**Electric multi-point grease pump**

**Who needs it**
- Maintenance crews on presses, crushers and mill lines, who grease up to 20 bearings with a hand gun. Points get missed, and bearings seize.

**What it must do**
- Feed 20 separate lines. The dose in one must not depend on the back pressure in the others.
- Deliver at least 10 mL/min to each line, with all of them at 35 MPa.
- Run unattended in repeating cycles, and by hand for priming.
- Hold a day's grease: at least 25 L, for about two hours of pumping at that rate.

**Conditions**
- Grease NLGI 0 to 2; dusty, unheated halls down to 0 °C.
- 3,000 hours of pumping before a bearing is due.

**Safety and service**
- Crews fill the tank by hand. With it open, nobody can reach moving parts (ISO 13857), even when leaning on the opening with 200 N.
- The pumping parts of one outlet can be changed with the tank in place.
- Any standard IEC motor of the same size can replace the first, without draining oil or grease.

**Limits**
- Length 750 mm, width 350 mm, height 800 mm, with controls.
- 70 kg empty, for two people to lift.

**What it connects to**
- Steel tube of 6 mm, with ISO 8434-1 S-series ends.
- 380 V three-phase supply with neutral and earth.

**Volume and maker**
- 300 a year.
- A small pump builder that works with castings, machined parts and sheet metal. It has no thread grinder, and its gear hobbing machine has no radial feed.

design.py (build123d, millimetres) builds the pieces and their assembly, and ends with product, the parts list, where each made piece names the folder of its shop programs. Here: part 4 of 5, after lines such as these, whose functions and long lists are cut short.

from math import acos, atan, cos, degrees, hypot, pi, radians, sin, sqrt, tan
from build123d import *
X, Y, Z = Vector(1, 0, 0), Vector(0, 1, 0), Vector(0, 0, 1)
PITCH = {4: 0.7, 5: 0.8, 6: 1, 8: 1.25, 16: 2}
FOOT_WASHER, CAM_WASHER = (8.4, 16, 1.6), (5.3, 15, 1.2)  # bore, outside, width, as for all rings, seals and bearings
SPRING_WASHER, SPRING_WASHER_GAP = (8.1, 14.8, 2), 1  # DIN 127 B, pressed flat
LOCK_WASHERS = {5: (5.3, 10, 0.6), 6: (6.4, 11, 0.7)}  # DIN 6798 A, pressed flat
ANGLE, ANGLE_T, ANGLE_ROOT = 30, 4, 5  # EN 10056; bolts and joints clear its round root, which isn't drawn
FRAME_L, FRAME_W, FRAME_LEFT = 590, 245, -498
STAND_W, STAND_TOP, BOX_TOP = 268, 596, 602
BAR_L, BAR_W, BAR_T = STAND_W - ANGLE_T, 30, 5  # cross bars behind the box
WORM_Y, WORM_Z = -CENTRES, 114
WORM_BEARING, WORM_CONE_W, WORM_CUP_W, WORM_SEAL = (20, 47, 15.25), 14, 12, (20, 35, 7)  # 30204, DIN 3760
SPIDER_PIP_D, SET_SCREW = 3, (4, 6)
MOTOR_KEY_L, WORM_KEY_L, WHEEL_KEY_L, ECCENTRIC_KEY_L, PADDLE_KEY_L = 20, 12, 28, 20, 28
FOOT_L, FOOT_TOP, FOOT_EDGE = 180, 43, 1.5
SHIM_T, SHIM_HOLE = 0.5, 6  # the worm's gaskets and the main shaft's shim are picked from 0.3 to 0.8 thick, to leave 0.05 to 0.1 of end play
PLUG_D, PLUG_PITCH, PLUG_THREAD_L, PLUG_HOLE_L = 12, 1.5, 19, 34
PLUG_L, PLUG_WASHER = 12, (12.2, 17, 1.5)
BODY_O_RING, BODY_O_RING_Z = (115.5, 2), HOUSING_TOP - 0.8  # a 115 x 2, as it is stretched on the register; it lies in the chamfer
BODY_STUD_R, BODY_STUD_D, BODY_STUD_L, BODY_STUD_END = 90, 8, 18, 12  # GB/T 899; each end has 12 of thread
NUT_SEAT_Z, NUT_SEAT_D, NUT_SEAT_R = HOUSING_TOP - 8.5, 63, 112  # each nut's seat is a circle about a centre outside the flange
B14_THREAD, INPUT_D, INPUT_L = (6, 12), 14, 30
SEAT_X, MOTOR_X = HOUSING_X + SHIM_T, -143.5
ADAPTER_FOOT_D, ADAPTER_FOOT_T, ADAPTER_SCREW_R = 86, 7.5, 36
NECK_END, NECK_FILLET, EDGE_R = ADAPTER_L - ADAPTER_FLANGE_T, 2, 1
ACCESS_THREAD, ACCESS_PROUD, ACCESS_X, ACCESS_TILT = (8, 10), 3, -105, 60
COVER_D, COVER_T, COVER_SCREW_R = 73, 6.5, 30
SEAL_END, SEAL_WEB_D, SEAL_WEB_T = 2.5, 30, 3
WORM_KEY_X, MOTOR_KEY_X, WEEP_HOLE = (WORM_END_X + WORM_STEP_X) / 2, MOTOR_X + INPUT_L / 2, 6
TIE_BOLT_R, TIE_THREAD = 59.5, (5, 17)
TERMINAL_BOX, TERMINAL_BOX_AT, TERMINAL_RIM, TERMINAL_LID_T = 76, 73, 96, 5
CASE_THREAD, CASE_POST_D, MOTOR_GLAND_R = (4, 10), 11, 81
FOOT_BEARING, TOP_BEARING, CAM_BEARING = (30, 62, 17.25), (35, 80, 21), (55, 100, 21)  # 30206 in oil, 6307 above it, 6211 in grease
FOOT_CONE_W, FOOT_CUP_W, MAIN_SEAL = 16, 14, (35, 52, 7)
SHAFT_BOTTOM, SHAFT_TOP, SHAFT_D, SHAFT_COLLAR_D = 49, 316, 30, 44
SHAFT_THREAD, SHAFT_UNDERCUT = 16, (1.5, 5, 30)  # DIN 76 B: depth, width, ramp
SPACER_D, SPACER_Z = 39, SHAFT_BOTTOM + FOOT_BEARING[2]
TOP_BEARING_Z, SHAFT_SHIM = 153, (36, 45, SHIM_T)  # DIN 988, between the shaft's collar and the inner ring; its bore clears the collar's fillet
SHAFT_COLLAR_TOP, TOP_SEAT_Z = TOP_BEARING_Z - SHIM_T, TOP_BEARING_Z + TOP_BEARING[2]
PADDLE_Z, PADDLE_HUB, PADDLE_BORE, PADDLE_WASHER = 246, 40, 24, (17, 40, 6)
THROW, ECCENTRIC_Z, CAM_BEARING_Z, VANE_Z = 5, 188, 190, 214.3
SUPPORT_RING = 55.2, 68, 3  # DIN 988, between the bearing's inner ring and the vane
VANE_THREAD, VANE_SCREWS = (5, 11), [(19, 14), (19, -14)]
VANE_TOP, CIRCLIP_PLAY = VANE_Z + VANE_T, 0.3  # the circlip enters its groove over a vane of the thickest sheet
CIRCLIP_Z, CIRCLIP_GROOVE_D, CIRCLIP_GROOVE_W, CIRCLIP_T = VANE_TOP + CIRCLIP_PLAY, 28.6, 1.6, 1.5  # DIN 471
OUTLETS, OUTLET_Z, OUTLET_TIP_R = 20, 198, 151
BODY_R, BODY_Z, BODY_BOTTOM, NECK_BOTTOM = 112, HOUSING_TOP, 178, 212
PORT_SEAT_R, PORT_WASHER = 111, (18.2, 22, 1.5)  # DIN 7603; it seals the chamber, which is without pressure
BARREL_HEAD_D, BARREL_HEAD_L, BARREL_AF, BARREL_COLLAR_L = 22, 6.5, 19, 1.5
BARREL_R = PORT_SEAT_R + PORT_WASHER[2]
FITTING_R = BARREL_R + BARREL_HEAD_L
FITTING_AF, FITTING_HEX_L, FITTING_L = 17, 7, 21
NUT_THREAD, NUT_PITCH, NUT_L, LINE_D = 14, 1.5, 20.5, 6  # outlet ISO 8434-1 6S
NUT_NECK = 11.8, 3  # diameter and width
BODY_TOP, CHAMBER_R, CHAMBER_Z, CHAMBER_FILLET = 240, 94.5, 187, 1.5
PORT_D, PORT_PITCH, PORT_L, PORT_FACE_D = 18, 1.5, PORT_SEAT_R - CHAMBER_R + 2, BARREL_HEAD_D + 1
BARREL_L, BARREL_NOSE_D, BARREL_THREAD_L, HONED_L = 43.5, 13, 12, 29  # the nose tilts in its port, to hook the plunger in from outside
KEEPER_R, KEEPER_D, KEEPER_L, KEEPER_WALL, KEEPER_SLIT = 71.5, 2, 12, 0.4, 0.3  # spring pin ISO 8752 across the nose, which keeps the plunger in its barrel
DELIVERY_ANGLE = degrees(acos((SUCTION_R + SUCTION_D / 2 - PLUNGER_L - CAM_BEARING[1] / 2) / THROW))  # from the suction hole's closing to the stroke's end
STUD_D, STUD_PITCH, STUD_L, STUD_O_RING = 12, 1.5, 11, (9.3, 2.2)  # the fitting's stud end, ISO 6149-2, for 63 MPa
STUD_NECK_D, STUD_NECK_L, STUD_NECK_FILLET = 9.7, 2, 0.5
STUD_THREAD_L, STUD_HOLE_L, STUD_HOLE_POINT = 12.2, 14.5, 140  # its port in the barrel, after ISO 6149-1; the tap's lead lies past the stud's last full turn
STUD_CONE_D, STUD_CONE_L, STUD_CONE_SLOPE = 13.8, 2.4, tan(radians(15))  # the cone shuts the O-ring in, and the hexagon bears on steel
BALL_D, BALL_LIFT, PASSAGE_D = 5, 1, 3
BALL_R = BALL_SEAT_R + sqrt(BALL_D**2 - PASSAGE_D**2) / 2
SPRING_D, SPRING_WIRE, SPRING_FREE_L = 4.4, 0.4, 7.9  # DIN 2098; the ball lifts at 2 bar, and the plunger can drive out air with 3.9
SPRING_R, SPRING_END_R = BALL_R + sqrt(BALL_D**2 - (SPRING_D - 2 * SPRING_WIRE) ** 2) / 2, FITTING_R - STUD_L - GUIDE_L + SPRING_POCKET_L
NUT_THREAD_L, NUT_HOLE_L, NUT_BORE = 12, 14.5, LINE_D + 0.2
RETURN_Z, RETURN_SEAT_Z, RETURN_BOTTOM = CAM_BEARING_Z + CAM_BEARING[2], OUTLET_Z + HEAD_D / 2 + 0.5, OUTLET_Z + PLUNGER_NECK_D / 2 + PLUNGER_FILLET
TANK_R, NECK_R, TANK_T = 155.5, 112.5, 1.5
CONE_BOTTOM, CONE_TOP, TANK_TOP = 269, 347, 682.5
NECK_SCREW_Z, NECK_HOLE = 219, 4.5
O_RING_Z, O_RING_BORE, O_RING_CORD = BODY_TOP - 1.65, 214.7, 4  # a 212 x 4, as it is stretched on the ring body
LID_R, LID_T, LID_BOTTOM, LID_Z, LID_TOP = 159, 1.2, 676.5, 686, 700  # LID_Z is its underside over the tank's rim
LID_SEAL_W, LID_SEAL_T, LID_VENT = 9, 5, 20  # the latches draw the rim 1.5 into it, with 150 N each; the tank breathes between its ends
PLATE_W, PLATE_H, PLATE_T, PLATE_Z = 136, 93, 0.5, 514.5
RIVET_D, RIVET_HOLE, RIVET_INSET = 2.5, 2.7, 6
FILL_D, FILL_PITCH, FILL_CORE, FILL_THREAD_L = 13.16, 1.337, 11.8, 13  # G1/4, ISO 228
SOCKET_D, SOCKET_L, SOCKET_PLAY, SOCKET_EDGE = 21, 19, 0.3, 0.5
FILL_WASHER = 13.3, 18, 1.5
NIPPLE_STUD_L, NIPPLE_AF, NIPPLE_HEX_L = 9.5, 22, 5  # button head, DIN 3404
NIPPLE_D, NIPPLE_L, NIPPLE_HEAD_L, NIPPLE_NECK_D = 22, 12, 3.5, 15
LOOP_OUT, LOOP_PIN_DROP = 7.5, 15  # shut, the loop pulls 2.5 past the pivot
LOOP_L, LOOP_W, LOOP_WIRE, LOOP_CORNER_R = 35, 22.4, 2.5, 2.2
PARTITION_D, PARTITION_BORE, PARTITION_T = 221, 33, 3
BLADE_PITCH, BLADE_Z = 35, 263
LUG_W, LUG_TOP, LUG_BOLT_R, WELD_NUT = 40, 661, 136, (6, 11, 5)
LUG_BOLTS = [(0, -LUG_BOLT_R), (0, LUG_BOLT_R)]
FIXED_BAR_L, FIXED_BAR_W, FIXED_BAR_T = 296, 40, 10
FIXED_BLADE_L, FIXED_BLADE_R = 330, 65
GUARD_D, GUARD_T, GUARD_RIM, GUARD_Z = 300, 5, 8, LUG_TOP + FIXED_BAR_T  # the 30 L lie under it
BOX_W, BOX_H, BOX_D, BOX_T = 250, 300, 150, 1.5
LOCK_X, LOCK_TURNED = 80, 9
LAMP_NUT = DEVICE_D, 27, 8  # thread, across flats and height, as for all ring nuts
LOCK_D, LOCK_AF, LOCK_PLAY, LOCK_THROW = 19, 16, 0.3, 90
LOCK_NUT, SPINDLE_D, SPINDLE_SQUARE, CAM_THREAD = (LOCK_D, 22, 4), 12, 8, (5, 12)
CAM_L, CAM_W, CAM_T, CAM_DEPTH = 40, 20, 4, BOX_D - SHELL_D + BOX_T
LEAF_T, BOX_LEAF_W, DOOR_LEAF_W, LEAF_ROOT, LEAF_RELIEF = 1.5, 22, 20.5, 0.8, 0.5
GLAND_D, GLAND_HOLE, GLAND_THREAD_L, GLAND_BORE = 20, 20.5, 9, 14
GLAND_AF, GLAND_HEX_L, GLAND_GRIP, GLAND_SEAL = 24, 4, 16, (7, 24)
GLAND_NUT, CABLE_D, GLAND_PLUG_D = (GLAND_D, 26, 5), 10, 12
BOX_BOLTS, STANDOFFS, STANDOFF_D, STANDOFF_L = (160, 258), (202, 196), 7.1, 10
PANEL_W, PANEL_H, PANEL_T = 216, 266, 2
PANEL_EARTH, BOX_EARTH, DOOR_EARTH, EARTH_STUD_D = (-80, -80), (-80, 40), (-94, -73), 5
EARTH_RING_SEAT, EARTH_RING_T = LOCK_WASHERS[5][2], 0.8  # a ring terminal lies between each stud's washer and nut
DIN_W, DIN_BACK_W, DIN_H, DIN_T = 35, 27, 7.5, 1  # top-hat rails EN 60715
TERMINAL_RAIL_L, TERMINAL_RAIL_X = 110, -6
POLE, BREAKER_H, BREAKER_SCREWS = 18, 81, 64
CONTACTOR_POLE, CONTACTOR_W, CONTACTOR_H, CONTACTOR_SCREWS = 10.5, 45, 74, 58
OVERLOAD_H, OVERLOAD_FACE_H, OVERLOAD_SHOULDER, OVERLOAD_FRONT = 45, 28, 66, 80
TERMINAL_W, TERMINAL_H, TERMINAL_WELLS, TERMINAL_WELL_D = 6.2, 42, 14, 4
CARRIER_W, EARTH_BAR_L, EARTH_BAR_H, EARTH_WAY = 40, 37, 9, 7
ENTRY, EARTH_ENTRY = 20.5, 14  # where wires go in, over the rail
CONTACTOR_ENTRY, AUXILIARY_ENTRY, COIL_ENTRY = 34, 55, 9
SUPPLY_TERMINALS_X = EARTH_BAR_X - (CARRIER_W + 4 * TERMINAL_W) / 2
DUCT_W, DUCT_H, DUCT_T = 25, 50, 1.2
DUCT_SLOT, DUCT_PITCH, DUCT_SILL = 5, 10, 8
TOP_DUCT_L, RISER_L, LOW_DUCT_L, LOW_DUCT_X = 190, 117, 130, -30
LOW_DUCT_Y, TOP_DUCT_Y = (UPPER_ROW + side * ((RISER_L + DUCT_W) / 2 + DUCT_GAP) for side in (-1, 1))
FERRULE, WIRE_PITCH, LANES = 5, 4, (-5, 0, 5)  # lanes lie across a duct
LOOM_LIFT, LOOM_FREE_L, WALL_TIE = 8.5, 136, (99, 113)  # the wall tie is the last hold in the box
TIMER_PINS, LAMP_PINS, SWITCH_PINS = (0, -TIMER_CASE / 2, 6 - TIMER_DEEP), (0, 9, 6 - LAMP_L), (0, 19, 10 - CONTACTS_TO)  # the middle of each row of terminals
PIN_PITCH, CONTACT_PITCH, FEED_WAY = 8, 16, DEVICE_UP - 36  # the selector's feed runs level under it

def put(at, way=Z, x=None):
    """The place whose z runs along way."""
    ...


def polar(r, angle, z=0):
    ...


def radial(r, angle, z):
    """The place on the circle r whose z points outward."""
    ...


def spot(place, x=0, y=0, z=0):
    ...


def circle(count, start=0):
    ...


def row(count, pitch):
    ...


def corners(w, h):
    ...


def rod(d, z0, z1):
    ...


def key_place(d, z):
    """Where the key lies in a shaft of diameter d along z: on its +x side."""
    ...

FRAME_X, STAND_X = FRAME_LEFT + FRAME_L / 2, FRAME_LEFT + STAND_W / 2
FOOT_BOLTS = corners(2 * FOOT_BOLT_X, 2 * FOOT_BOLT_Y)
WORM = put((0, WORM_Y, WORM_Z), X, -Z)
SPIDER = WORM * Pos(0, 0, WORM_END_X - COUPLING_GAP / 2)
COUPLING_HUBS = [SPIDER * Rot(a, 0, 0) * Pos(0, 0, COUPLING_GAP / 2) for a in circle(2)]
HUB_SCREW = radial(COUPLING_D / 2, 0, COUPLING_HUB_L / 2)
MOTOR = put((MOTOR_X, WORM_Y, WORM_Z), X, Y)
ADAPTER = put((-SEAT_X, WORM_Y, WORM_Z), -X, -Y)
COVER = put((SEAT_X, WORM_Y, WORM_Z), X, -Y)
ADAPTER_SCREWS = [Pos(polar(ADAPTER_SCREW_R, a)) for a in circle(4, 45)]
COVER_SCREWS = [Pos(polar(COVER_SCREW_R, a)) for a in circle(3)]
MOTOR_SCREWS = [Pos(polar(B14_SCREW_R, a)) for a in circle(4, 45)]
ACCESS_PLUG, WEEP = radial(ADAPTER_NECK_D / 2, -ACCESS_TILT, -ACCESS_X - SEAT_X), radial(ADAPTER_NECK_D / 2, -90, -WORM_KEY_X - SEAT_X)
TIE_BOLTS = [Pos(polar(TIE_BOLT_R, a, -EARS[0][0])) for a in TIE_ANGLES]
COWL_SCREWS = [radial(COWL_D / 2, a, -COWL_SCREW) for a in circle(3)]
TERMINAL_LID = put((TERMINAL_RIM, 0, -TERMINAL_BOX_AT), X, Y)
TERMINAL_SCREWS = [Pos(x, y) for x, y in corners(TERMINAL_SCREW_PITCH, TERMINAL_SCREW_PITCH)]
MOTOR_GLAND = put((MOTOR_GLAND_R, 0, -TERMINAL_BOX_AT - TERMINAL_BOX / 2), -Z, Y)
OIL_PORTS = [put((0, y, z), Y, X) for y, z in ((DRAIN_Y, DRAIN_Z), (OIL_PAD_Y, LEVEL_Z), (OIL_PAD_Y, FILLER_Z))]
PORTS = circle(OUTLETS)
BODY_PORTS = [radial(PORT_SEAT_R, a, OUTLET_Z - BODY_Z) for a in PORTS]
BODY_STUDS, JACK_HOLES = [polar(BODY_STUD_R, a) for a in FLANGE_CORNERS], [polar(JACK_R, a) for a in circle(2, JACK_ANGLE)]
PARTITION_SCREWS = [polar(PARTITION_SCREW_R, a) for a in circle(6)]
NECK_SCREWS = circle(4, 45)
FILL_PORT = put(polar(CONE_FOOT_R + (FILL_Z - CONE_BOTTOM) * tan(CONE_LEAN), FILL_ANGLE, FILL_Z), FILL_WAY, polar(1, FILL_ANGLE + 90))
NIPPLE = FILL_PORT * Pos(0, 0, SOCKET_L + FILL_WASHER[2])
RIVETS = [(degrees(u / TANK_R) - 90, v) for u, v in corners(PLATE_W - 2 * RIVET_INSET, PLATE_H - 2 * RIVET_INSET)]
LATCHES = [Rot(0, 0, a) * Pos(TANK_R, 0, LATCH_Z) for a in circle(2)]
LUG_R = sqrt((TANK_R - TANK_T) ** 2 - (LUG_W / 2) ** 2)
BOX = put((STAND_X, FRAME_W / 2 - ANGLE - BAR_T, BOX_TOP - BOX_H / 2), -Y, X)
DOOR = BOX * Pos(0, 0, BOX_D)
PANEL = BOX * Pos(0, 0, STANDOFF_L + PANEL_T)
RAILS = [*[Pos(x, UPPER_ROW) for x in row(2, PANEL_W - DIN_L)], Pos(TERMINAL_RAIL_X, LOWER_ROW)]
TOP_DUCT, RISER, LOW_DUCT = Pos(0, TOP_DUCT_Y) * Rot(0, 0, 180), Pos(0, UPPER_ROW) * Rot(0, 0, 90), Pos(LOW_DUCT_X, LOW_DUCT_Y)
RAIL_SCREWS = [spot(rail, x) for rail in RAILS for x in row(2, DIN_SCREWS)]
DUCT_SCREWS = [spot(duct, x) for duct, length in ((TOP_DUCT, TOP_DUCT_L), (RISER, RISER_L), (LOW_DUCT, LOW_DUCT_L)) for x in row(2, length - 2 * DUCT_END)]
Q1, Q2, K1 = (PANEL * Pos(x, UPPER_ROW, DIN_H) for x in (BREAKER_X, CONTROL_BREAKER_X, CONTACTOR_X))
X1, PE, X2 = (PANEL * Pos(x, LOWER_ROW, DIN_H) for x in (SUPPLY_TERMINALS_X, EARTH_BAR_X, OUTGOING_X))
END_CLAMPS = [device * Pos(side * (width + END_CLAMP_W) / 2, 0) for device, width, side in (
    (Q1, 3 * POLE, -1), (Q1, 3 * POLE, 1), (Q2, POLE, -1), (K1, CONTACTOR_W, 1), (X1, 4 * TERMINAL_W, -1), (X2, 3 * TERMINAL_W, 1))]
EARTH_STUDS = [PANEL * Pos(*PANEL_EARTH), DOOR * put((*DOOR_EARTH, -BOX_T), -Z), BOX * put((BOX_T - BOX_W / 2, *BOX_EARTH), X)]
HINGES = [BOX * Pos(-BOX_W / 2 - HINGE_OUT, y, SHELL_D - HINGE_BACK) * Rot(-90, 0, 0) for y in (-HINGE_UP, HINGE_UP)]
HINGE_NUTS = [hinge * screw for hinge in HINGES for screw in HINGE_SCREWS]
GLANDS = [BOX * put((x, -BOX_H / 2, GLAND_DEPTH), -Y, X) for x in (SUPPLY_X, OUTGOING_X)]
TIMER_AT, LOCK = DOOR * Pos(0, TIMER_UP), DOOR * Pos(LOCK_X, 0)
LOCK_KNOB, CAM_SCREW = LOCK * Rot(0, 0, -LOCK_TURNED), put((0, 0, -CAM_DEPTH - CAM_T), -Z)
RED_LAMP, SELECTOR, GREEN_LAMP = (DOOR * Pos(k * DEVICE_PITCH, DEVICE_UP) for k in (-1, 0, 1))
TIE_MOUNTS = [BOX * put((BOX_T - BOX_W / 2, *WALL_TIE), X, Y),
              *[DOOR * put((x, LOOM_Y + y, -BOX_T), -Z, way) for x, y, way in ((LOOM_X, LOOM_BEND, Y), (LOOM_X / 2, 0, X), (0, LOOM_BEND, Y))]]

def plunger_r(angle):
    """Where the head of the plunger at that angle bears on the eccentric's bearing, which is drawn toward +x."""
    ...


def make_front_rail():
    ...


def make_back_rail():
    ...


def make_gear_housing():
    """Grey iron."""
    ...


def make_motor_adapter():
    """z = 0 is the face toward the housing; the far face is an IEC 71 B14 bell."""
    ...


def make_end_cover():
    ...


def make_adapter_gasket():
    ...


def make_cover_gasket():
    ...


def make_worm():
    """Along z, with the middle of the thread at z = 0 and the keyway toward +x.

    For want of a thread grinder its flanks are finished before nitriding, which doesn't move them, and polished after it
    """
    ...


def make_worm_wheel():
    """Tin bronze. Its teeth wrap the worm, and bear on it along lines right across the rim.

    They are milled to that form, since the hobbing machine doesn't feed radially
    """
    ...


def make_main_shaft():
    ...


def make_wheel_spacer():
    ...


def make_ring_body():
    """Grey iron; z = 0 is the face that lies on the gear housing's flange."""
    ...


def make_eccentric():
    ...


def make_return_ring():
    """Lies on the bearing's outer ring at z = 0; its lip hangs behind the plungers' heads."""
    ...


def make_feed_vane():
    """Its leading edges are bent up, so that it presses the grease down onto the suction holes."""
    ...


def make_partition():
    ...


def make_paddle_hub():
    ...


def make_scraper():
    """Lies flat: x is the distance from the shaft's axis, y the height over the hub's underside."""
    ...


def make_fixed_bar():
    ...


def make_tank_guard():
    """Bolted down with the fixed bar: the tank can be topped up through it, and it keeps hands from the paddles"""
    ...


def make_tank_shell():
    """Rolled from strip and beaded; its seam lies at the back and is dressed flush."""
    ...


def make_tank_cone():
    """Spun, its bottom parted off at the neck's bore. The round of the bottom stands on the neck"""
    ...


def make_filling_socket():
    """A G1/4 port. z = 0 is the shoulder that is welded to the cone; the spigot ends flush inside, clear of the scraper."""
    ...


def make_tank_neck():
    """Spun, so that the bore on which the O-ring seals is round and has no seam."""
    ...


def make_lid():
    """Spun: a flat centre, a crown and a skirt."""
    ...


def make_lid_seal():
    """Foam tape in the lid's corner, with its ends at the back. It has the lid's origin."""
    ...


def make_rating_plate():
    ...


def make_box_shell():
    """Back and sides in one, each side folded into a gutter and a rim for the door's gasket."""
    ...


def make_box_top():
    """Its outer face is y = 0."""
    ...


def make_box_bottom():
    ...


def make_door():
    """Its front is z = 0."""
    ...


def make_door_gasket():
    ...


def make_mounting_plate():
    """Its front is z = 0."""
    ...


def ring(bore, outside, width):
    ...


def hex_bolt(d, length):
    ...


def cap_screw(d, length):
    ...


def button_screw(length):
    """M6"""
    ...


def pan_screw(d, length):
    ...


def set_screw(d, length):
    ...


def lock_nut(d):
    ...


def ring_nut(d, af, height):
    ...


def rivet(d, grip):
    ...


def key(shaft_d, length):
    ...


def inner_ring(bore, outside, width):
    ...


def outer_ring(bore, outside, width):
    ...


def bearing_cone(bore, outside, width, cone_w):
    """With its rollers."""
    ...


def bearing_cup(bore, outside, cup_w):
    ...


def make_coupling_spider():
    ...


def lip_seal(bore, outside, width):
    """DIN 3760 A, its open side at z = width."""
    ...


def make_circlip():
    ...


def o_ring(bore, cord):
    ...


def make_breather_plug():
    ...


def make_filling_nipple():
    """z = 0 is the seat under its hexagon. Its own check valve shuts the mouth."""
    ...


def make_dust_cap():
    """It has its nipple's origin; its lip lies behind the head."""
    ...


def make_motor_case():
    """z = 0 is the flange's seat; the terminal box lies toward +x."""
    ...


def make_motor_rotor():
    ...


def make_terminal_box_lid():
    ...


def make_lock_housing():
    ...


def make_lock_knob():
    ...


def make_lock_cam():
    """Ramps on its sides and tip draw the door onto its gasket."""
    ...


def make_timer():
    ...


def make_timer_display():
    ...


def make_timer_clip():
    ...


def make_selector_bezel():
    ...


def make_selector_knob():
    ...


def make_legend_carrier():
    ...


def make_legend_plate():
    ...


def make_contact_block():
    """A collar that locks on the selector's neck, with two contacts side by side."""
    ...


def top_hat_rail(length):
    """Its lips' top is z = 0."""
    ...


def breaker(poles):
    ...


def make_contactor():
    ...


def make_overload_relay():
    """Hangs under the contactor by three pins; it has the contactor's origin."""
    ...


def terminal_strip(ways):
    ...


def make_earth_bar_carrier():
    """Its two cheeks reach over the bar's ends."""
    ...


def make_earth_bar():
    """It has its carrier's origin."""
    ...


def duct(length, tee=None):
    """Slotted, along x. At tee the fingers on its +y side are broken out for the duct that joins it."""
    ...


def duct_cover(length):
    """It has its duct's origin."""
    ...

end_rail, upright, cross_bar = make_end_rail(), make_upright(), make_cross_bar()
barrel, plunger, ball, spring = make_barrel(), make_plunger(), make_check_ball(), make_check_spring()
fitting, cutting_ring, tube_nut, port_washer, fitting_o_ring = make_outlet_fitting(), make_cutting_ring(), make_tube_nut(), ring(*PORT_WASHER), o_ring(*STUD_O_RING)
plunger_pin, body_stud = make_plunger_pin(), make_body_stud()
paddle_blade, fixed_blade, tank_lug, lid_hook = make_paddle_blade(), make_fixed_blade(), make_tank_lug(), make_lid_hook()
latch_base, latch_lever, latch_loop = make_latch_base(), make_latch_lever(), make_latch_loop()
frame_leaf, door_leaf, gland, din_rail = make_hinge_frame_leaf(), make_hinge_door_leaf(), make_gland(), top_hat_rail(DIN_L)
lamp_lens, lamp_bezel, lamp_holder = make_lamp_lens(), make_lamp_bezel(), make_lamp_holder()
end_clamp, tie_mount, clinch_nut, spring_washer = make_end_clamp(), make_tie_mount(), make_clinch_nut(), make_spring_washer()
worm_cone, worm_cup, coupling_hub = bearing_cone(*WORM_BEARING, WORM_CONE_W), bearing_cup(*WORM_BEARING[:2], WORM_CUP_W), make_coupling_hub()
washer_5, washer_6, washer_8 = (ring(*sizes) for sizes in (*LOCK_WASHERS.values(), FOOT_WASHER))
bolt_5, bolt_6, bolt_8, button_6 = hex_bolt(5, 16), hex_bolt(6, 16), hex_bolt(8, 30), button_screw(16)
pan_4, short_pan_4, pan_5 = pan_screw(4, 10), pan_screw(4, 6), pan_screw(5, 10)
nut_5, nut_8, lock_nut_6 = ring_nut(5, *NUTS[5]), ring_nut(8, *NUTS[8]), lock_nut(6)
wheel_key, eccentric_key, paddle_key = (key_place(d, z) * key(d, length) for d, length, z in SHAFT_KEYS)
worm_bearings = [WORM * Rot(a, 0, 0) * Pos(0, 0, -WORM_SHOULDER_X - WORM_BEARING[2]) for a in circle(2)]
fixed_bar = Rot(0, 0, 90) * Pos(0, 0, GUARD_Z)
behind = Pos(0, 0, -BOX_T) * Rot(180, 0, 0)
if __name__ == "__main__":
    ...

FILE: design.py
    assembly = Compound(children=[
        Pos(FRAME_X, -FRAME_W / 2, ANGLE) * make_front_rail(),  # Front rail-1
        Pos(FRAME_X, FRAME_W / 2, ANGLE) * Rot(0, 0, 180) * make_back_rail(),  # Back rail-1
        *[Pos(FRAME_X + side * FRAME_L / 2, 0, ANGLE) * Rot(0, 0, 90 * side) * end_rail for side in (-1, 1)],  # End rail
        *[put((STAND_X + side * STAND_W / 2, FRAME_W / 2, (ANGLE + STAND_TOP) / 2), Y, Z * -side) * upright for side in (-1, 1)],  # Upright

        *[BOX * Pos(0, y) * cross_bar for y in row(2, BOX_BOLTS[1])],  # Cross bar

        Pos(0, 0, ANGLE) * make_gear_housing(),  # Gear housing-1
        *[Pos(x, y, FOOT_TOP) * washer_8 for x, y in FOOT_BOLTS],  # Foot washer
        *[Pos(x, y, FOOT_TOP + FOOT_WASHER[2]) * spring_washer for x, y in FOOT_BOLTS],  # Foot lock washer
        *[Pos(x, y, FOOT_TOP + FOOT_WASHER[2] + SPRING_WASHER[2]) * bolt_8 for x, y in FOOT_BOLTS],  # Foot bolt
        *[put((x, y, ANGLE - ANGLE_T), -Z) * nut_8 for x, y in FOOT_BOLTS],  # Foot nut
        *[place * ring(*PLUG_WASHER) for place in OIL_PORTS],  # Plug washer
        *[place * Pos(0, 0, PLUG_WASHER[2]) * hex_bolt(PLUG_D, PLUG_L) for place in OIL_PORTS[:2]],  # Oil plug
        OIL_PORTS[2] * Pos(0, 0, PLUG_WASHER[2]) * Rot(0, 0, 180) * make_breather_plug(),  # Breather plug-1
        WORM * make_worm(),  # Worm-1
        *[place * worm_cone for place in worm_bearings],  # Worm bearing cone
        *[place * worm_cup for place in worm_bearings],  # Worm bearing cup
        COVER * Pos(0, 0, -SHIM_T) * make_cover_gasket(),  # Cover gasket-1
        COVER * make_end_cover(),  # End cover-1
        *[COVER * place * Pos(0, 0, COVER_T) * bolt_5 for place in COVER_SCREWS],  # Cover bolt
        ADAPTER * Pos(0, 0, -SHIM_T) * make_adapter_gasket(),  # Adapter gasket-1
        ADAPTER * make_motor_adapter(),  # Motor adapter-1
        ADAPTER * put((0, 0, SEAL_END), -Z) * lip_seal(*WORM_SEAL),  # Worm seal-1
        *[ADAPTER * place * Pos(0, 0, ADAPTER_FOOT_T) * bolt_5 for place in ADAPTER_SCREWS],  # Adapter bolt
        ADAPTER * ACCESS_PLUG * Pos(0, 0, ACCESS_PROUD) * set_screw(*ACCESS_THREAD),  # Access screw-1
        WORM * key_place(INPUT_D, WORM_KEY_X) * key(INPUT_D, WORM_KEY_L),  # Worm key-1
        WORM * key_place(INPUT_D, MOTOR_KEY_X) * key(INPUT_D, MOTOR_KEY_L),  # Motor key-1
        *[place * coupling_hub for place in COUPLING_HUBS],  # Coupling hub
        SPIDER * make_coupling_spider(),  # Coupling spider-1
        *[place * HUB_SCREW * set_screw(*SET_SCREW) for place in COUPLING_HUBS],  # Coupling screw

        MOTOR * make_motor_case(),  # Motor case-1
        WORM * Pos(0, 0, MOTOR_X) * make_motor_rotor(),  # Motor rotor-1
        *[MOTOR * place * cap_screw(5, 16) for place in TIE_BOLTS],  # Shield screw
        *[MOTOR * place * pan_screw(4, 8) for place in COWL_SCREWS],  # Cowl screw
        MOTOR * TERMINAL_LID * make_terminal_box_lid(),  # Terminal box lid-1
        *[MOTOR * TERMINAL_LID * place * Pos(0, 0, TERMINAL_LID_T) * pan_screw(4, 12) for place in TERMINAL_SCREWS],  # Terminal box screw
        *[ADAPTER * place * put((0, 0, NECK_END), -Z) * button_screw(20) for place in MOTOR_SCREWS],  # Motor screw

        Pos(0, 0, SHAFT_BOTTOM) * make_main_shaft(),  # Main shaft-1
        Pos(0, 0, SHAFT_BOTTOM) * bearing_cone(*FOOT_BEARING, FOOT_CONE_W),  # Foot bearing cone-1
        Pos(0, 0, SHAFT_BOTTOM) * bearing_cup(*FOOT_BEARING[:2], FOOT_CUP_W),  # Foot bearing cup-1
        Pos(0, 0, SPACER_Z) * make_wheel_spacer(),  # Wheel spacer-1
        wheel_key,  # Wheel key-1
        Pos(0, 0, WORM_Z) * make_worm_wheel(),  # Worm wheel-1
        Pos(0, 0, SHAFT_COLLAR_TOP) * ring(*SHAFT_SHIM),  # Shaft shim-1
        Pos(0, 0, TOP_BEARING_Z) * inner_ring(*TOP_BEARING),  # Top bearing inner-1
        Pos(0, 0, TOP_BEARING_Z) * outer_ring(*TOP_BEARING),  # Top bearing outer-1
        Pos(0, 0, BODY_O_RING_Z) * o_ring(*BODY_O_RING),  # Body O-ring-1
        Pos(0, 0, BODY_Z) * make_ring_body(),  # Ring body-1
        *[Pos(p + Z * BODY_Z) * body_stud for p in BODY_STUDS],  # Body stud
        *[put(p + Z * NUT_SEAT_Z, -Z, X) * nut_8 for p in BODY_STUDS],  # Body nut
        Pos(0, 0, CHAMBER_Z - MAIN_SEAL[2]) * lip_seal(*MAIN_SEAL),  # Main seal-1
        eccentric_key,  # Eccentric key-1
        Pos(0, 0, ECCENTRIC_Z) * make_eccentric(),  # Eccentric-1
        Pos(THROW, 0, CAM_BEARING_Z) * inner_ring(*CAM_BEARING),  # Eccentric bearing inner-1
        Pos(THROW, 0, CAM_BEARING_Z) * outer_ring(*CAM_BEARING),  # Eccentric bearing outer-1
        Pos(THROW, 0, RETURN_Z) * ring(*SUPPORT_RING),  # Support ring-1
        Pos(THROW, 0, RETURN_Z) * make_return_ring(),  # Return ring-1
        Pos(0, 0, VANE_Z) * make_feed_vane(),  # Feed vane-1
        *[Pos(x, y, VANE_TOP) * cap_screw(5, 12) for x, y in VANE_SCREWS],  # Vane screw
        Pos(0, 0, CIRCLIP_Z) * make_circlip(),  # Circlip-1

        *[radial(PORT_SEAT_R, a, OUTLET_Z) * port_washer for a in PORTS],  # Barrel washer
        *[radial(BARREL_R, a, OUTLET_Z) * barrel for a in PORTS],  # Barrel
        *[radial(plunger_r(a), a, OUTLET_Z) * plunger for a in PORTS],  # Plunger
        *[Pos(polar(KEEPER_R, a, OUTLET_Z)) * Rot(0, 0, a + 180) * plunger_pin for a in PORTS],  # Plunger pin
        *[radial(BALL_R, a, OUTLET_Z) * ball for a in PORTS],  # Check ball
        *[radial(SPRING_R, a, OUTLET_Z) * spring for a in PORTS],  # Check spring
        *[radial(FITTING_R - STUD_O_RING[1] / 2, a, OUTLET_Z) * fitting_o_ring for a in PORTS],  # Fitting O-ring
        *[radial(FITTING_R, a, OUTLET_Z) * fitting for a in PORTS],  # Outlet fitting
        *[radial(FITTING_R + FITTING_L, a, OUTLET_Z) * cutting_ring for a in PORTS],  # Cutting ring
        *[radial(OUTLET_TIP_R - NUT_L, a, OUTLET_Z) * tube_nut for a in PORTS],  # Tube nut

        Pos(0, 0, BODY_TOP) * make_partition(),  # Partition-1
        *[Pos(p + Z * (BODY_TOP + PARTITION_T)) * button_6 for p in PARTITION_SCREWS],  # Partition screw
        paddle_key,  # Paddle key-1
        Pos(0, 0, PADDLE_Z) * make_paddle_hub(),  # Paddle hub-1
        *[Rot(0, 0, a) * Pos(PADDLE_HUB / 2, 0, BLADE_Z) * Rot(BLADE_PITCH, 0, 0) * paddle_blade for a in circle(2, 90)],  # Paddle blade
        put((0, 0, PADDLE_Z), Y, -X) * make_scraper(),  # Scraper-1
        Pos(0, 0, PADDLE_Z + PADDLE_HUB) * ring(*PADDLE_WASHER),  # Paddle washer-1
        Pos(0, 0, PADDLE_Z + PADDLE_HUB + PADDLE_WASHER[2]) * lock_nut(SHAFT_THREAD),  # Paddle nut-1
        fixed_bar * make_fixed_bar(),  # Fixed bar-1
        *[fixed_bar * put((side * FIXED_BLADE_R, ANGLE / 2, -FIXED_BAR_T - FIXED_BLADE_L / 2), Y, Z * side) * fixed_blade for side in (-1, 1)],  # Fixed blade
        *[Rot(0, 0, a) * Pos(0, -LUG_R, LUG_TOP) * tank_lug for a in circle(2)],  # Tank lug
        Pos(0, 0, GUARD_Z) * make_tank_guard(),  # Tank guard-1
        *[Pos(x, y, GUARD_Z + GUARD_T) * washer_6 for x, y in LUG_BOLTS],  # Lug washer
        *[Pos(x, y, GUARD_Z + GUARD_T + LOCK_WASHERS[6][2]) * hex_bolt(6, 25) for x, y in LUG_BOLTS],  # Lug bolt
        *[put((x, y, LUG_TOP - ANGLE_T), -Z) * ring_nut(*WELD_NUT) for x, y in LUG_BOLTS],  # Lug nut

        Pos(0, 0, O_RING_Z) * o_ring(O_RING_BORE, O_RING_CORD),  # Tank O-ring-1
        Pos(0, 0, NECK_BOTTOM) * make_tank_neck(),  # Tank neck-1
        Pos(0, 0, CONE_BOTTOM) * make_tank_cone(),  # Tank cone-1
        Pos(0, 0, CONE_TOP) * make_tank_shell(),  # Tank shell-1
        FILL_PORT * make_filling_socket(),  # Filling socket-1
        FILL_PORT * Pos(0, 0, SOCKET_L) * ring(*FILL_WASHER),  # Nipple washer-1
        NIPPLE * make_filling_nipple(),  # Filling nipple-1
        NIPPLE * make_dust_cap(),  # Dust cap-1
        *[radial(NECK_R, a, NECK_SCREW_Z) * pan_4 for a in NECK_SCREWS],  # Neck screw
        Pos(0, 0, PLATE_Z) * make_rating_plate(),  # Rating plate-1
        *[radial(TANK_R + PLATE_T, a, PLATE_Z + v) * rivet(RIVET_D, PLATE_T + TANK_T) for a, v in RIVETS],  # Plate rivet
        Pos(0, 0, LID_Z) * make_lid(),  # Lid-1
        Pos(0, 0, LID_Z) * make_lid_seal(),  # Lid seal-1
        *[place * Pos(LOOP_OUT, 0, LOOP_L - LOOP_PIN_DROP) * lid_hook for place in LATCHES],  # Lid hook
        *[place * latch_base for place in LATCHES],  # Latch base
        *[place * latch_lever for place in LATCHES],  # Latch lever
        *[place * latch_loop for place in LATCHES],  # Latch loop

        BOX * make_box_shell(),  # Box shell-1
        BOX * Pos(0, BOX_H / 2) * make_box_top(),  # Box top-1
        BOX * Pos(0, -BOX_H / 2) * Rot(0, 0, 180) * make_box_bottom(),  # Box bottom-1
        *[BOX * Pos(x, y, z) * washer_6 for z in (BOX_T, -BAR_T - LOCK_WASHERS[6][2]) for x, y in corners(*BOX_BOLTS)],  # Box washer
        *[BOX * Pos(x, y, BOX_T + LOCK_WASHERS[6][2]) * bolt_6 for x, y in corners(*BOX_BOLTS)],  # Box bolt
        *[BOX * put((x, y, -BAR_T - LOCK_WASHERS[6][2]), -Z) * lock_nut_6 for x, y in corners(*BOX_BOLTS)],  # Box nut
        *[BOX * Pos(x, y) * ring(5, STANDOFF_D, STANDOFF_L) for x, y in corners(*STANDOFFS)],  # Standoff
        *[place * gland for place in (*GLANDS, MOTOR * MOTOR_GLAND)],  # Cable gland
        *[place * behind * ring_nut(*GLAND_NUT) for place in GLANDS],  # Gland nut
        GLANDS[0] * rod(GLAND_PLUG_D, *GLAND_SEAL),  # Gland plug-1
        PANEL * make_mounting_plate(),  # Mounting plate-1
        *[PANEL * Pos(x, y) * pan_5 for x, y in corners(*STANDOFFS)],  # Plate screw
        *[PANEL * place * Pos(0, 0, DIN_H) * din_rail for place in RAILS[:2]],  # DIN rail
        PANEL * RAILS[2] * Pos(0, 0, DIN_H) * top_hat_rail(TERMINAL_RAIL_L),  # Terminal rail-1
        *[PANEL * Pos(p + Z * DIN_T) * short_pan_4 for p in RAIL_SCREWS],  # Rail screw
        PANEL * TOP_DUCT * duct(TOP_DUCT_L, 0),  # Top duct-1
        PANEL * RISER * duct(RISER_L),  # Riser duct-1
        PANEL * LOW_DUCT * duct(LOW_DUCT_L, -LOW_DUCT_X),  # Low duct-1
        *[PANEL * Pos(p + Z * DUCT_T) * short_pan_4 for p in DUCT_SCREWS],  # Duct screw
        PANEL * TOP_DUCT * duct_cover(TOP_DUCT_L),  # Top duct cover-1
        PANEL * RISER * duct_cover(RISER_L),  # Riser duct cover-1
        PANEL * LOW_DUCT * duct_cover(LOW_DUCT_L),  # Low duct cover-1
        Q1 * breaker(3),  # Main breaker-1
        Q2 * breaker(1),  # Control breaker-1
        K1 * make_contactor(),  # Contactor-1
        K1 * make_overload_relay(),  # Overload relay-1
        X1 * terminal_strip(4),  # Supply terminals-1
        PE * make_earth_bar_carrier(),  # Earth bar carrier-1
        PE * make_earth_bar(),  # Earth bar-1
        X2 * terminal_strip(3),  # Motor terminals-1
        *[place * end_clamp for place in END_CLAMPS],  # End clamp
        EARTH_STUDS[0] * Pos(0, 0, -PANEL_T) * rod(EARTH_STUD_D, 0, 12),  # Plate earth stud-1
        EARTH_STUDS[1] * rod(EARTH_STUD_D, 0, 10),  # Door earth stud-1
        EARTH_STUDS[2] * rod(EARTH_STUD_D, 0, 10),  # Box earth stud-1
        *[place * washer_5 for place in EARTH_STUDS],  # Earth washer
        *[place * Pos(0, 0, EARTH_RING_SEAT + EARTH_RING_T) * nut_5 for place in EARTH_STUDS],  # Earth nut
        *[place * tie_mount for place in TIE_MOUNTS],  # Tie mount

        DOOR * make_door(),  # Door-1
        DOOR * behind * make_door_gasket(),  # Door gasket-1
        *[place * frame_leaf for place in HINGES],  # Hinge box leaf
        *[place * door_leaf for place in HINGES],  # Hinge door leaf
        *[place * behind * clinch_nut for place in HINGE_NUTS],  # Hinge nut
        *[place * Pos(0, 0, LEAF_T) * short_pan_4 for place in HINGE_NUTS],  # Hinge screw
        LOCK * make_lock_housing(),  # Lock housing-1
        LOCK * behind * ring_nut(*LOCK_NUT),  # Lock nut-1
        LOCK_KNOB * make_lock_knob(),  # Lock knob-1
        LOCK_KNOB * Pos(0, 0, -CAM_DEPTH) * make_lock_cam(),  # Lock cam-1
        LOCK_KNOB * CAM_SCREW * ring(*CAM_WASHER),  # Cam washer-1
        LOCK_KNOB * CAM_SCREW * Pos(0, 0, CAM_WASHER[2]) * pan_5,  # Cam screw-1
        TIMER_AT * make_timer(),  # Timer-1
        TIMER_AT * make_timer_display(),  # Timer display-1
        TIMER_AT * Pos(0, 0, -BOX_T) * make_timer_clip(),  # Timer clip-1
        RED_LAMP * lamp_lens,  # Red lamp-1
        RED_LAMP * lamp_bezel,  # Red lamp bezel-1
        RED_LAMP * lamp_holder,  # Red lamp holder-1
        GREEN_LAMP * lamp_lens,  # Green lamp-1
        GREEN_LAMP * lamp_bezel,  # Green lamp bezel-1
        GREEN_LAMP * lamp_holder,  # Green lamp holder-1
        SELECTOR * make_legend_carrier(),  # Legend carrier-1
        SELECTOR * make_legend_plate(),  # Legend plate-1
        SELECTOR * make_selector_bezel(),  # Selector bezel-1
        SELECTOR * make_selector_knob(),  # Selector knob-1
        SELECTOR * Pos(0, 0, -BOX_T) * make_contact_block(),  # Selector contacts-1
        *[place * behind * ring_nut(*LAMP_NUT) for place in (RED_LAMP, GREEN_LAMP)],  # Lamp nut
    ])

    GREEN, IVORY, YELLOW_ZINC, MOTOR_PAINT = "#0b8562 paint", "#ded6b4 paint", "brass", "#1b232c paint"
    ELEMENTS, DUCTS = list(enumerate(PORTS, 1)), {"Top": TOP_DUCT_L, "Riser": RISER_L, "Low": LOW_DUCT_L}
    LAMPS = {colour: [f"{colour} lamp{part}-1" for part in (" holder", " bezel", "")] for colour in ("Red", "Green")}
    UNLOCKED = LOCK_THROW - LOCK_TURNED
    ON_RAILS = {"DIN rail-1": ["Main breaker-1", "End clamp-1", "End clamp-2"], "DIN rail-2": ["Control breaker-1", "Contactor-1", "End clamp-3", "End clamp-4"],
                "Terminal rail-1": ["Supply terminals-1", "Earth bar carrier-1", "Motor terminals-1", "End clamp-5", "End clamp-6"]}

    def made(name, material, finish, **more):
        return {name: {"folder": name.lower().replace(" ", "_"), "material": material, "finish": finish, **more}}

    def bought(name, material, finish, grams=None, **more):
        return {"bought": name, "material": material, "finish": finish, **({"grams": grams} if grams else {}), **more}

    def thread(male, d, pitch, z0, z1, place=Pos()):
        return {"male": male, "d": d, "pitch": pitch, "from": spot(place, z=z0), "to": spot(place, z=z1)}

    def tapped_at(places, size, depth):
        return [thread(False, size, PITCH[size], 0, -depth, place) for place in places]

    def pumping(turn):
        return {"main shaft": turn, "return ring": -turn, **{f"check ball {k}": BALL_LIFT * (0 < (a - turn) % 360 < DELIVERY_ANGLE) for k, a in ELEMENTS}}

    def copies(name, count):
        return [f"{name}-{k}" for k in range(1, count + 1)]

    def step(names, way, travel, **more):
        return {"put": [names] if isinstance(names, str) else names, "from": way, "travel": travel, **more}

    def along(names, *path):
        return {"put": [names] if isinstance(names, str) else names, "path": path}

    def way_of(place):
        return spot(place, z=1) - spot(place)

    def terminals(on, place, out, names, pitch):
        """A row of screw terminals that take ferrules, centred on the place."""
        pins = {name: spot(place, x) for name, x in zip(names.split(), row(len(names.split()), pitch))}
        return {"on": on, "by": "ferrule", "at": spot(place), "out": out, "pins": pins}

    def side_of(on, device, names, pitch, y, z):
        """The terminals in one side of a rail device, each an end of its own."""
        return [terminals(on, device * Pos(x, y, z), Z if y > 0 else -Z, name, pitch) for name, x in zip(names.split(), row(len(names.split()), pitch))]

    def earth(on, place):
        return {"on": on, "by": "ring M5", "at": spot(place, z=EARTH_RING_SEAT), "out": Z, "row": way_of(place)}

    def on_panel(end):
        return spot(PANEL.inverse(), *end["at"])

    def in_duct(end, duct_y, lane=0, slot=None):
        """Where the wire from a terminal, led through a slot (the nearest, if none is given), reaches its lane in the duct."""
        at, toward = on_panel(end), end["out"].Z
        start, slot_x = at.Y + FERRULE * toward, DUCT_PITCH * (round(at.X / DUCT_PITCH) if slot is None else slot)
        return at.X + (slot_x - at.X) * (duct_y + lane - start) / (duct_y - toward * DUCT_W / 2 - start), duct_y + lane, at.Z

    def across(y, *ends):
        """The way between terminals by a level stretch at the height y."""
        return [(p.X, y, p.Z) for p in map(on_panel, ends)]

    def dressed(place, start, *way, duct=None, **more):
        """A run that is bent by hand along points of the place, through holds to its end, and cut to fit."""
        via = [start, 0]
        for item in way:
            via += [item, 0] if isinstance(item, str) else [spot(place, *item)]
        return {"via": via[:-1], "dressed": True, **({"in": duct} if duct else {}), **more}

    def link(net, kind, amps, start, way, end, duct=None, tap=None):
        """One wire on the mounting plate; tap is the way and the end of a second one, which goes on to the control circuit."""
        ends, runs = {"a": start, "b": end}, [dressed(PANEL, "a", *way, "b", duct=duct)]
        if tap:
            ends["c"] = tap[1]
            runs.append(dressed(PANEL, "b", *tap[0], "c"))
        pins = [f"{name}.{next(iter(at.get('pins', '1')))}" for name, at in ends.items()]
        return {"name": f"{net} to {end['on'][:-2].lower()}", "after": "Plate screw-1", "ends": ends, "runs": runs,
                "wires": [[net, a, b, kind, load] for a, b, load in zip(pins, pins[1:], (amps, CONTROL_AMPS))]}

    MOTOR_AMPS, CONTROL_AMPS, EARTH_WIRE = 1.6, 0.1, "1.5 mm2 green-yellow"
    PHASES = [(k, core, colour, f"1.5 mm2 {colour}") for k, (core, colour) in enumerate(zip("UVW", ("brown", "black", "grey")))]
    overload_y = -CONTACTOR_H / 2 - OVERLOAD_H
    *x1_out, neutral = side_of("Supply terminals-1", X1, "L1 L2 L3 N", TERMINAL_W, TERMINAL_H / 2, ENTRY)
    q1_in, q1_out = (side_of("Main breaker-1", Q1, names, POLE, y, ENTRY) for names, y in zip(("2 4 6", "1 3 5"), row(2, BREAKER_H)))
    (q2_out,), (q2_in,) = (side_of("Control breaker-1", Q2, name, POLE, y, ENTRY) for name, y in zip("21", row(2, BREAKER_H)))
    k1_in = side_of("Contactor-1", K1, "L1 L2 L3 13", CONTACTOR_POLE, CONTACTOR_H / 2, CONTACTOR_ENTRY)
    coil = side_of("Contactor-1", K1, "A1 A2", CONTACTOR_POLE, CONTACTOR_H / 2, COIL_ENTRY)
    f1_out = side_of("Overload relay-1", K1, "T1 T2 T3 14", CONTACTOR_POLE, overload_y, ENTRY)

    f1_95, f1_96 = side_of("Overload relay-1", K1, "95 96", CONTACTOR_POLE, overload_y, AUXILIARY_ENTRY)
    x2_in = side_of("Motor terminals-1", X2, "U V W", TERMINAL_W, TERMINAL_H / 2, ENTRY)
    (*_, pe_motor), (_, pe_plate, pe_box, pe_door, _) = (side_of("Earth bar-1", PE, "1 2 3 4 5", EARTH_WAY, y, EARTH_ENTRY) for y in row(2, EARTH_BAR_H))
    on_door = {"timer": terminals("Timer-1", TIMER_AT * Pos(TIMER_PINS), -Z, "N L COM NO", PIN_PITCH),
               "switch": terminals("Selector contacts-1", SELECTOR * Pos(SWITCH_PINS), Z, "14 24", CONTACT_PITCH),
               **{f"s{pin}": terminals("Selector contacts-1", SELECTOR * Pos(x, -SWITCH_PINS[1], SWITCH_PINS[2]), -Z, pin, 0) for pin, x in zip(("13", "23"), row(2, CONTACT_PITCH))},
               "red": terminals("Red lamp holder-1", RED_LAMP * Pos(LAMP_PINS), Z, "X1 X2", PIN_PITCH),
               "green": terminals("Green lamp holder-1", GREEN_LAMP * Pos(LAMP_PINS), Z, "X1 X2", PIN_PITCH), "door": earth("Door earth stud-1", EARTH_STUDS[1])}
    x1_slot, auxiliary_z, tee_y = round(SUPPLY_TERMINALS_X / DUCT_PITCH) - 1, DIN_H + AUXILIARY_ENTRY, LOW_DUCT_Y + DUCT_W / 2
    wall_x, wall_z, door_z = BOX_T + LOOM_LIFT - BOX_W / 2, WALL_TIE[1] - STANDOFF_L - PANEL_T, -BOX_T - LOOM_LIFT

    MOTOR_NAME = "three-phase motor IEC 71 B14, 380 V 0.55 kW 1400 rpm"
    LATCH_NAME, HINGE_NAME, LOCK_NAME = "toggle latch 85 mm with padlock eye", "cabinet hinge 100 mm with 120 degree stop", "quarter-turn cam lock M19 with wing knob"
    TIMER_NAME, SELECTOR_NAME = "digital repeat timer 72 x 72, 220 V 3 W", "selector switch 22 mm, 3 positions, 2 NO, 220 V 6 A"
    STARTER_NAME = "motor starter: contactor 3-pole 9 A, coil 220 V, with thermal overload relay 1.25 to 2 A"
    TAPER_NAME, LEGEND_NAME, LAMP_NAME = "tapered roller bearing", "legend carrier 22 mm with plate", "LED pilot lamp 22 mm 220 V 1 W"
    RAIL_NAME, EARTH_BAR_NAME = "top-hat rail EN 60715 35 x 7.5", "earth bar, 5 screw terminals, on a rail carrier"

    product = {
        "name": "Electric multi-point grease pump",
        "yearly": 300,
        "pieces": {
            **made("Front rail", "structural steel S355", GREEN), **made("Back rail", "structural steel S355", GREEN), **made("End rail", "structural steel S355", GREEN),
            **made("Upright", "structural steel S355", GREEN), **made("Cross bar", "mild steel S235", GREEN),
            **made("Gear housing", "cast iron", GREEN), **made("Motor adapter", "cast iron", GREEN), **made("End cover", "cast iron", GREEN),
            **made("Adapter gasket", "card", GREEN), **made("Cover gasket", "card", GREEN),  # oil-proof aramid fibre
            **made("Worm", "nitriding steel 31CrMoV9", "steel"), **made("Worm wheel", "bronze CuSn12", "bronze"),
            **made("Main shaft", "alloy steel 42CrMo4", "steel"), **made("Wheel spacer", "steel C45", "steel"),
            **made("Ring body", "cast iron", GREEN, threads=[thread(False, PORT_D, PORT_PITCH, 0, -BARREL_THREAD_L, port) for port in BODY_PORTS]),
            **made("Eccentric", "steel C45", "steel"), **made("Return ring", "alloy steel 42CrMo4", "steel"),
            **made("Barrel", "case-hardening steel 16MnCr5", GREEN, inside="steel",
                   threads=[thread(True, PORT_D, PORT_PITCH, -2 * PORT_PITCH, -BARREL_THREAD_L),
                            thread(False, STUD_D, STUD_PITCH, BARREL_HEAD_L - STUD_CONE_L, BARREL_HEAD_L - STUD_THREAD_L)]),
            **made("Plunger", "bearing steel 100Cr6", "steel"),
            **made("Outlet fitting", "steel C45", YELLOW_ZINC,
                   threads=[thread(True, STUD_D, STUD_PITCH, -STUD_NECK_L, -STUD_L), thread(True, NUT_THREAD, NUT_PITCH, FITTING_HEX_L + NUT_NECK[1], FITTING_L)]),
            **made("Tube nut", "free-cutting steel 11SMnPb30", YELLOW_ZINC, threads=[thread(False, NUT_THREAD, NUT_PITCH, 0, NUT_THREAD_L)]),
            **made("Feed vane", "mild steel S235", "zinc steel"), **made("Partition", "mild steel S235", "zinc steel"),
            **made("Paddle hub", "mild steel S235", "zinc steel"), **made("Paddle blade", "mild steel S235", "zinc steel"), **made("Scraper", "structural steel S355", "zinc steel"),
            **made("Fixed bar", "mild steel S235", "zinc steel"), **made("Fixed blade", "structural steel S355", "zinc steel"), **made("Tank lug", "structural steel S355", GREEN),
            **made("Tank guard", "structural steel S355", "zinc steel"),
            **made("Tank neck", "steel DC01", GREEN), **made("Tank cone", "steel DC01", GREEN), **made("Tank shell", "steel DC01", GREEN),
            **made("Filling socket", "mild steel S235", GREEN, threads=[thread(False, FILL_D, FILL_PITCH, SOCKET_L, SOCKET_L - FILL_THREAD_L)]),
            **made("Lid", "steel DC01", GREEN), **made("Lid hook", "steel DC01", GREEN), **made("Rating plate", "aluminium 5052-H32", "aluminium"),
            **made("Box shell", "steel DC01", IVORY), **made("Box top", "steel DC01", IVORY), **made("Box bottom", "steel DC01", IVORY), **made("Door", "steel DC01", IVORY),
            **made("Door gasket", "foam", "black rubber"), **made("Mounting plate", "galvanised steel DX51D", "zinc steel"),  # the foam is closed-cell EPDM

            "Motor case": bought(MOTOR_NAME, "aluminium", MOTOR_PAINT, 5000, threads=[
                *tapped_at(MOTOR_SCREWS, *B14_THREAD), *tapped_at(TIE_BOLTS, *TIE_THREAD), *tapped_at(COWL_SCREWS, *CASE_THREAD),
                *tapped_at([TERMINAL_LID * p for p in TERMINAL_SCREWS], *CASE_THREAD), thread(False, GLAND_D, 1.5, 0, -GLAND_THREAD_L, MOTOR_GLAND)]),
            "Motor rotor": bought(MOTOR_NAME, "steel", "blackened steel", 1900),
            "Terminal box lid": bought(MOTOR_NAME, "aluminium", MOTOR_PAINT, 60),
            # The 6307 is a 2RS, and the 6211 a C3 because both its rings are tight
            "Top bearing inner": {"bought": "BEARING 6307"}, "Top bearing outer": {"bought": "BEARING 6307"},
            "Eccentric bearing inner": {"bought": "BEARING 6211"}, "Eccentric bearing outer": {"bought": "BEARING 6211"},
            "Foot bearing cone": bought(f"{TAPER_NAME} 30206", "steel", "steel", 150), "Foot bearing cup": bought(f"{TAPER_NAME} 30206", "steel", "steel", 80),
            "Worm bearing cone": bought(f"{TAPER_NAME} 30204", "steel", "steel", 80), "Worm bearing cup": bought(f"{TAPER_NAME} 30204", "steel", "steel", 45),
            "Coupling hub": bought("hub for a jaw coupling size 14, bore 14 H7 with keyway", "steel", "blackened steel", threads=tapped_at([HUB_SCREW], *SET_SCREW)),
            "Coupling spider": bought("spider for a jaw coupling size 14, 98 Shore A, 12.5 N m", "rubber PU", "#c0281e plastic"),
            "Worm seal": bought("radial shaft seal DIN 3760 A 20x35x7", "rubber NBR", "black rubber", 8),
            "Main seal": bought("radial shaft seal DIN 3760 A 35x52x7", "rubber NBR", "black rubber", 14),
            # The fittings' O-rings are of 90 Shore A, the others of 70
            **{f"{name} O-ring": {"bought": f"ORING {bore}x{cord}", "material": "rubber NBR"}
               for name, (bore, cord) in (("Tank", (O_RING_BORE, O_RING_CORD)), ("Body", BODY_O_RING), ("Fitting", STUD_O_RING))},
            "Lid seal": bought(f"self-adhesive closed-cell NBR foam tape {LID_SEAL_W} x {LID_SEAL_T}", "foam", "black rubber"),
            "Motor key": bought("parallel key DIN 6885 A 5x5x20", "steel", "steel"), "Worm key": bought("parallel key DIN 6885 A 5x5x12", "steel", "steel"),
            "Wheel key": bought("parallel key DIN 6885 A 10x8x28", "steel", "steel"),
            "Eccentric key": bought("parallel key DIN 6885 A 8x7x20", "steel", "steel"), "Paddle key": bought("parallel key DIN 6885 A 8x7x28", "steel", "steel"),
            "Circlip": bought("circlip DIN 471 30x1.5", "spring steel", "blackened steel", flexible=True),
            "Support ring": bought("support washer DIN 988 S 55x68x3", "spring steel", "blackened steel"),
            "Shaft shim": bought("shim washer DIN 988 36x45x0.5", "steel", "steel"),
            "Plunger pin": bought(f"slotted spring pin ISO 8752 {KEEPER_D}x{KEEPER_L}", "spring steel", "blackened steel"),
            "Check ball": {"bought": "BALL 5"},
            "Check spring": bought(f"compression spring {SPRING_WIRE} x {SPRING_D} x {SPRING_FREE_L}, free length {SPRING_FREE_L}, 5.5 coils", "spring steel", "steel", 0.1),
            "Barrel washer": bought("copper sealing washer DIN 7603 A 18x22x1.5", "copper", GREEN),
            "Plug washer": bought("copper sealing washer DIN 7603 A 12x17x1.5", "copper", "copper"),
            "Cutting ring": bought("ferrule ISO 8434-1 6S", "steel", "blackened steel"),
            "Oil plug": bought("screw plug M12x1.5", "steel", "zinc steel", threads=[thread(True, PLUG_D, PLUG_PITCH, 0, -PLUG_L)]),
            "Breather plug": bought("vented filler plug M12x1.5", "brass", "brass", threads=[thread(True, PLUG_D, PLUG_PITCH, 0, -PLUG_L)]),
            "Filling nipple": bought("button-head grease nipple DIN 3404 22, G1/4", "steel", "zinc steel", threads=[thread(True, FILL_D, FILL_PITCH, 0, -NIPPLE_STUD_L)]),
            "Nipple washer": bought("copper sealing washer DIN 7603 A 13x18x1.5", "copper", "copper"),
            "Dust cap": bought(f"push-on dust cap for a button head of {NIPPLE_D} mm", "rubber NBR", "black rubber"),
            "Foot bolt": {"bought": "ISO4017 M8x30", "finish": GREEN}, "Foot washer": {"bought": "ISO7089 M8", "finish": GREEN}, "Foot nut": {"bought": "ISO4032 M8"},
            "Foot lock washer": bought("split lock washer DIN 127 B 8", "spring steel", GREEN),
            "Cover bolt": {"bought": "ISO4017 M5x16", "finish": GREEN}, "Adapter bolt": {"bought": "ISO4017 M5x16", "finish": GREEN},
            "Access screw": {"bought": "ISO4026 M8x10", "finish": GREEN}, "Coupling screw": {"bought": "ISO4026 M4x6"},
            "Shield screw": {"bought": "ISO4762 M5x16", "finish": "zinc steel"}, "Cowl screw": {"bought": "ISO7045 M4x8", "finish": "zinc steel"},
            "Terminal box screw": {"bought": "ISO7045 M4x12"}, "Motor screw": {"bought": "ISO7380 M6x20", "finish": "zinc steel"},
            "Body stud": bought(f"double-end stud GB/T 899 M{BODY_STUD_D}x{BODY_STUD_L}, 8.8", "steel", "zinc steel",
                                threads=[thread(True, BODY_STUD_D, PITCH[BODY_STUD_D], z, z + BODY_STUD_END) for z in (0, -BODY_STUD_L)]),
            "Body nut": {"bought": "ISO4032 M8", "finish": GREEN}, "Vane screw": {"bought": "ISO4762 M5x12"}, "Partition screw": {"bought": "ISO7380 M6x16"},
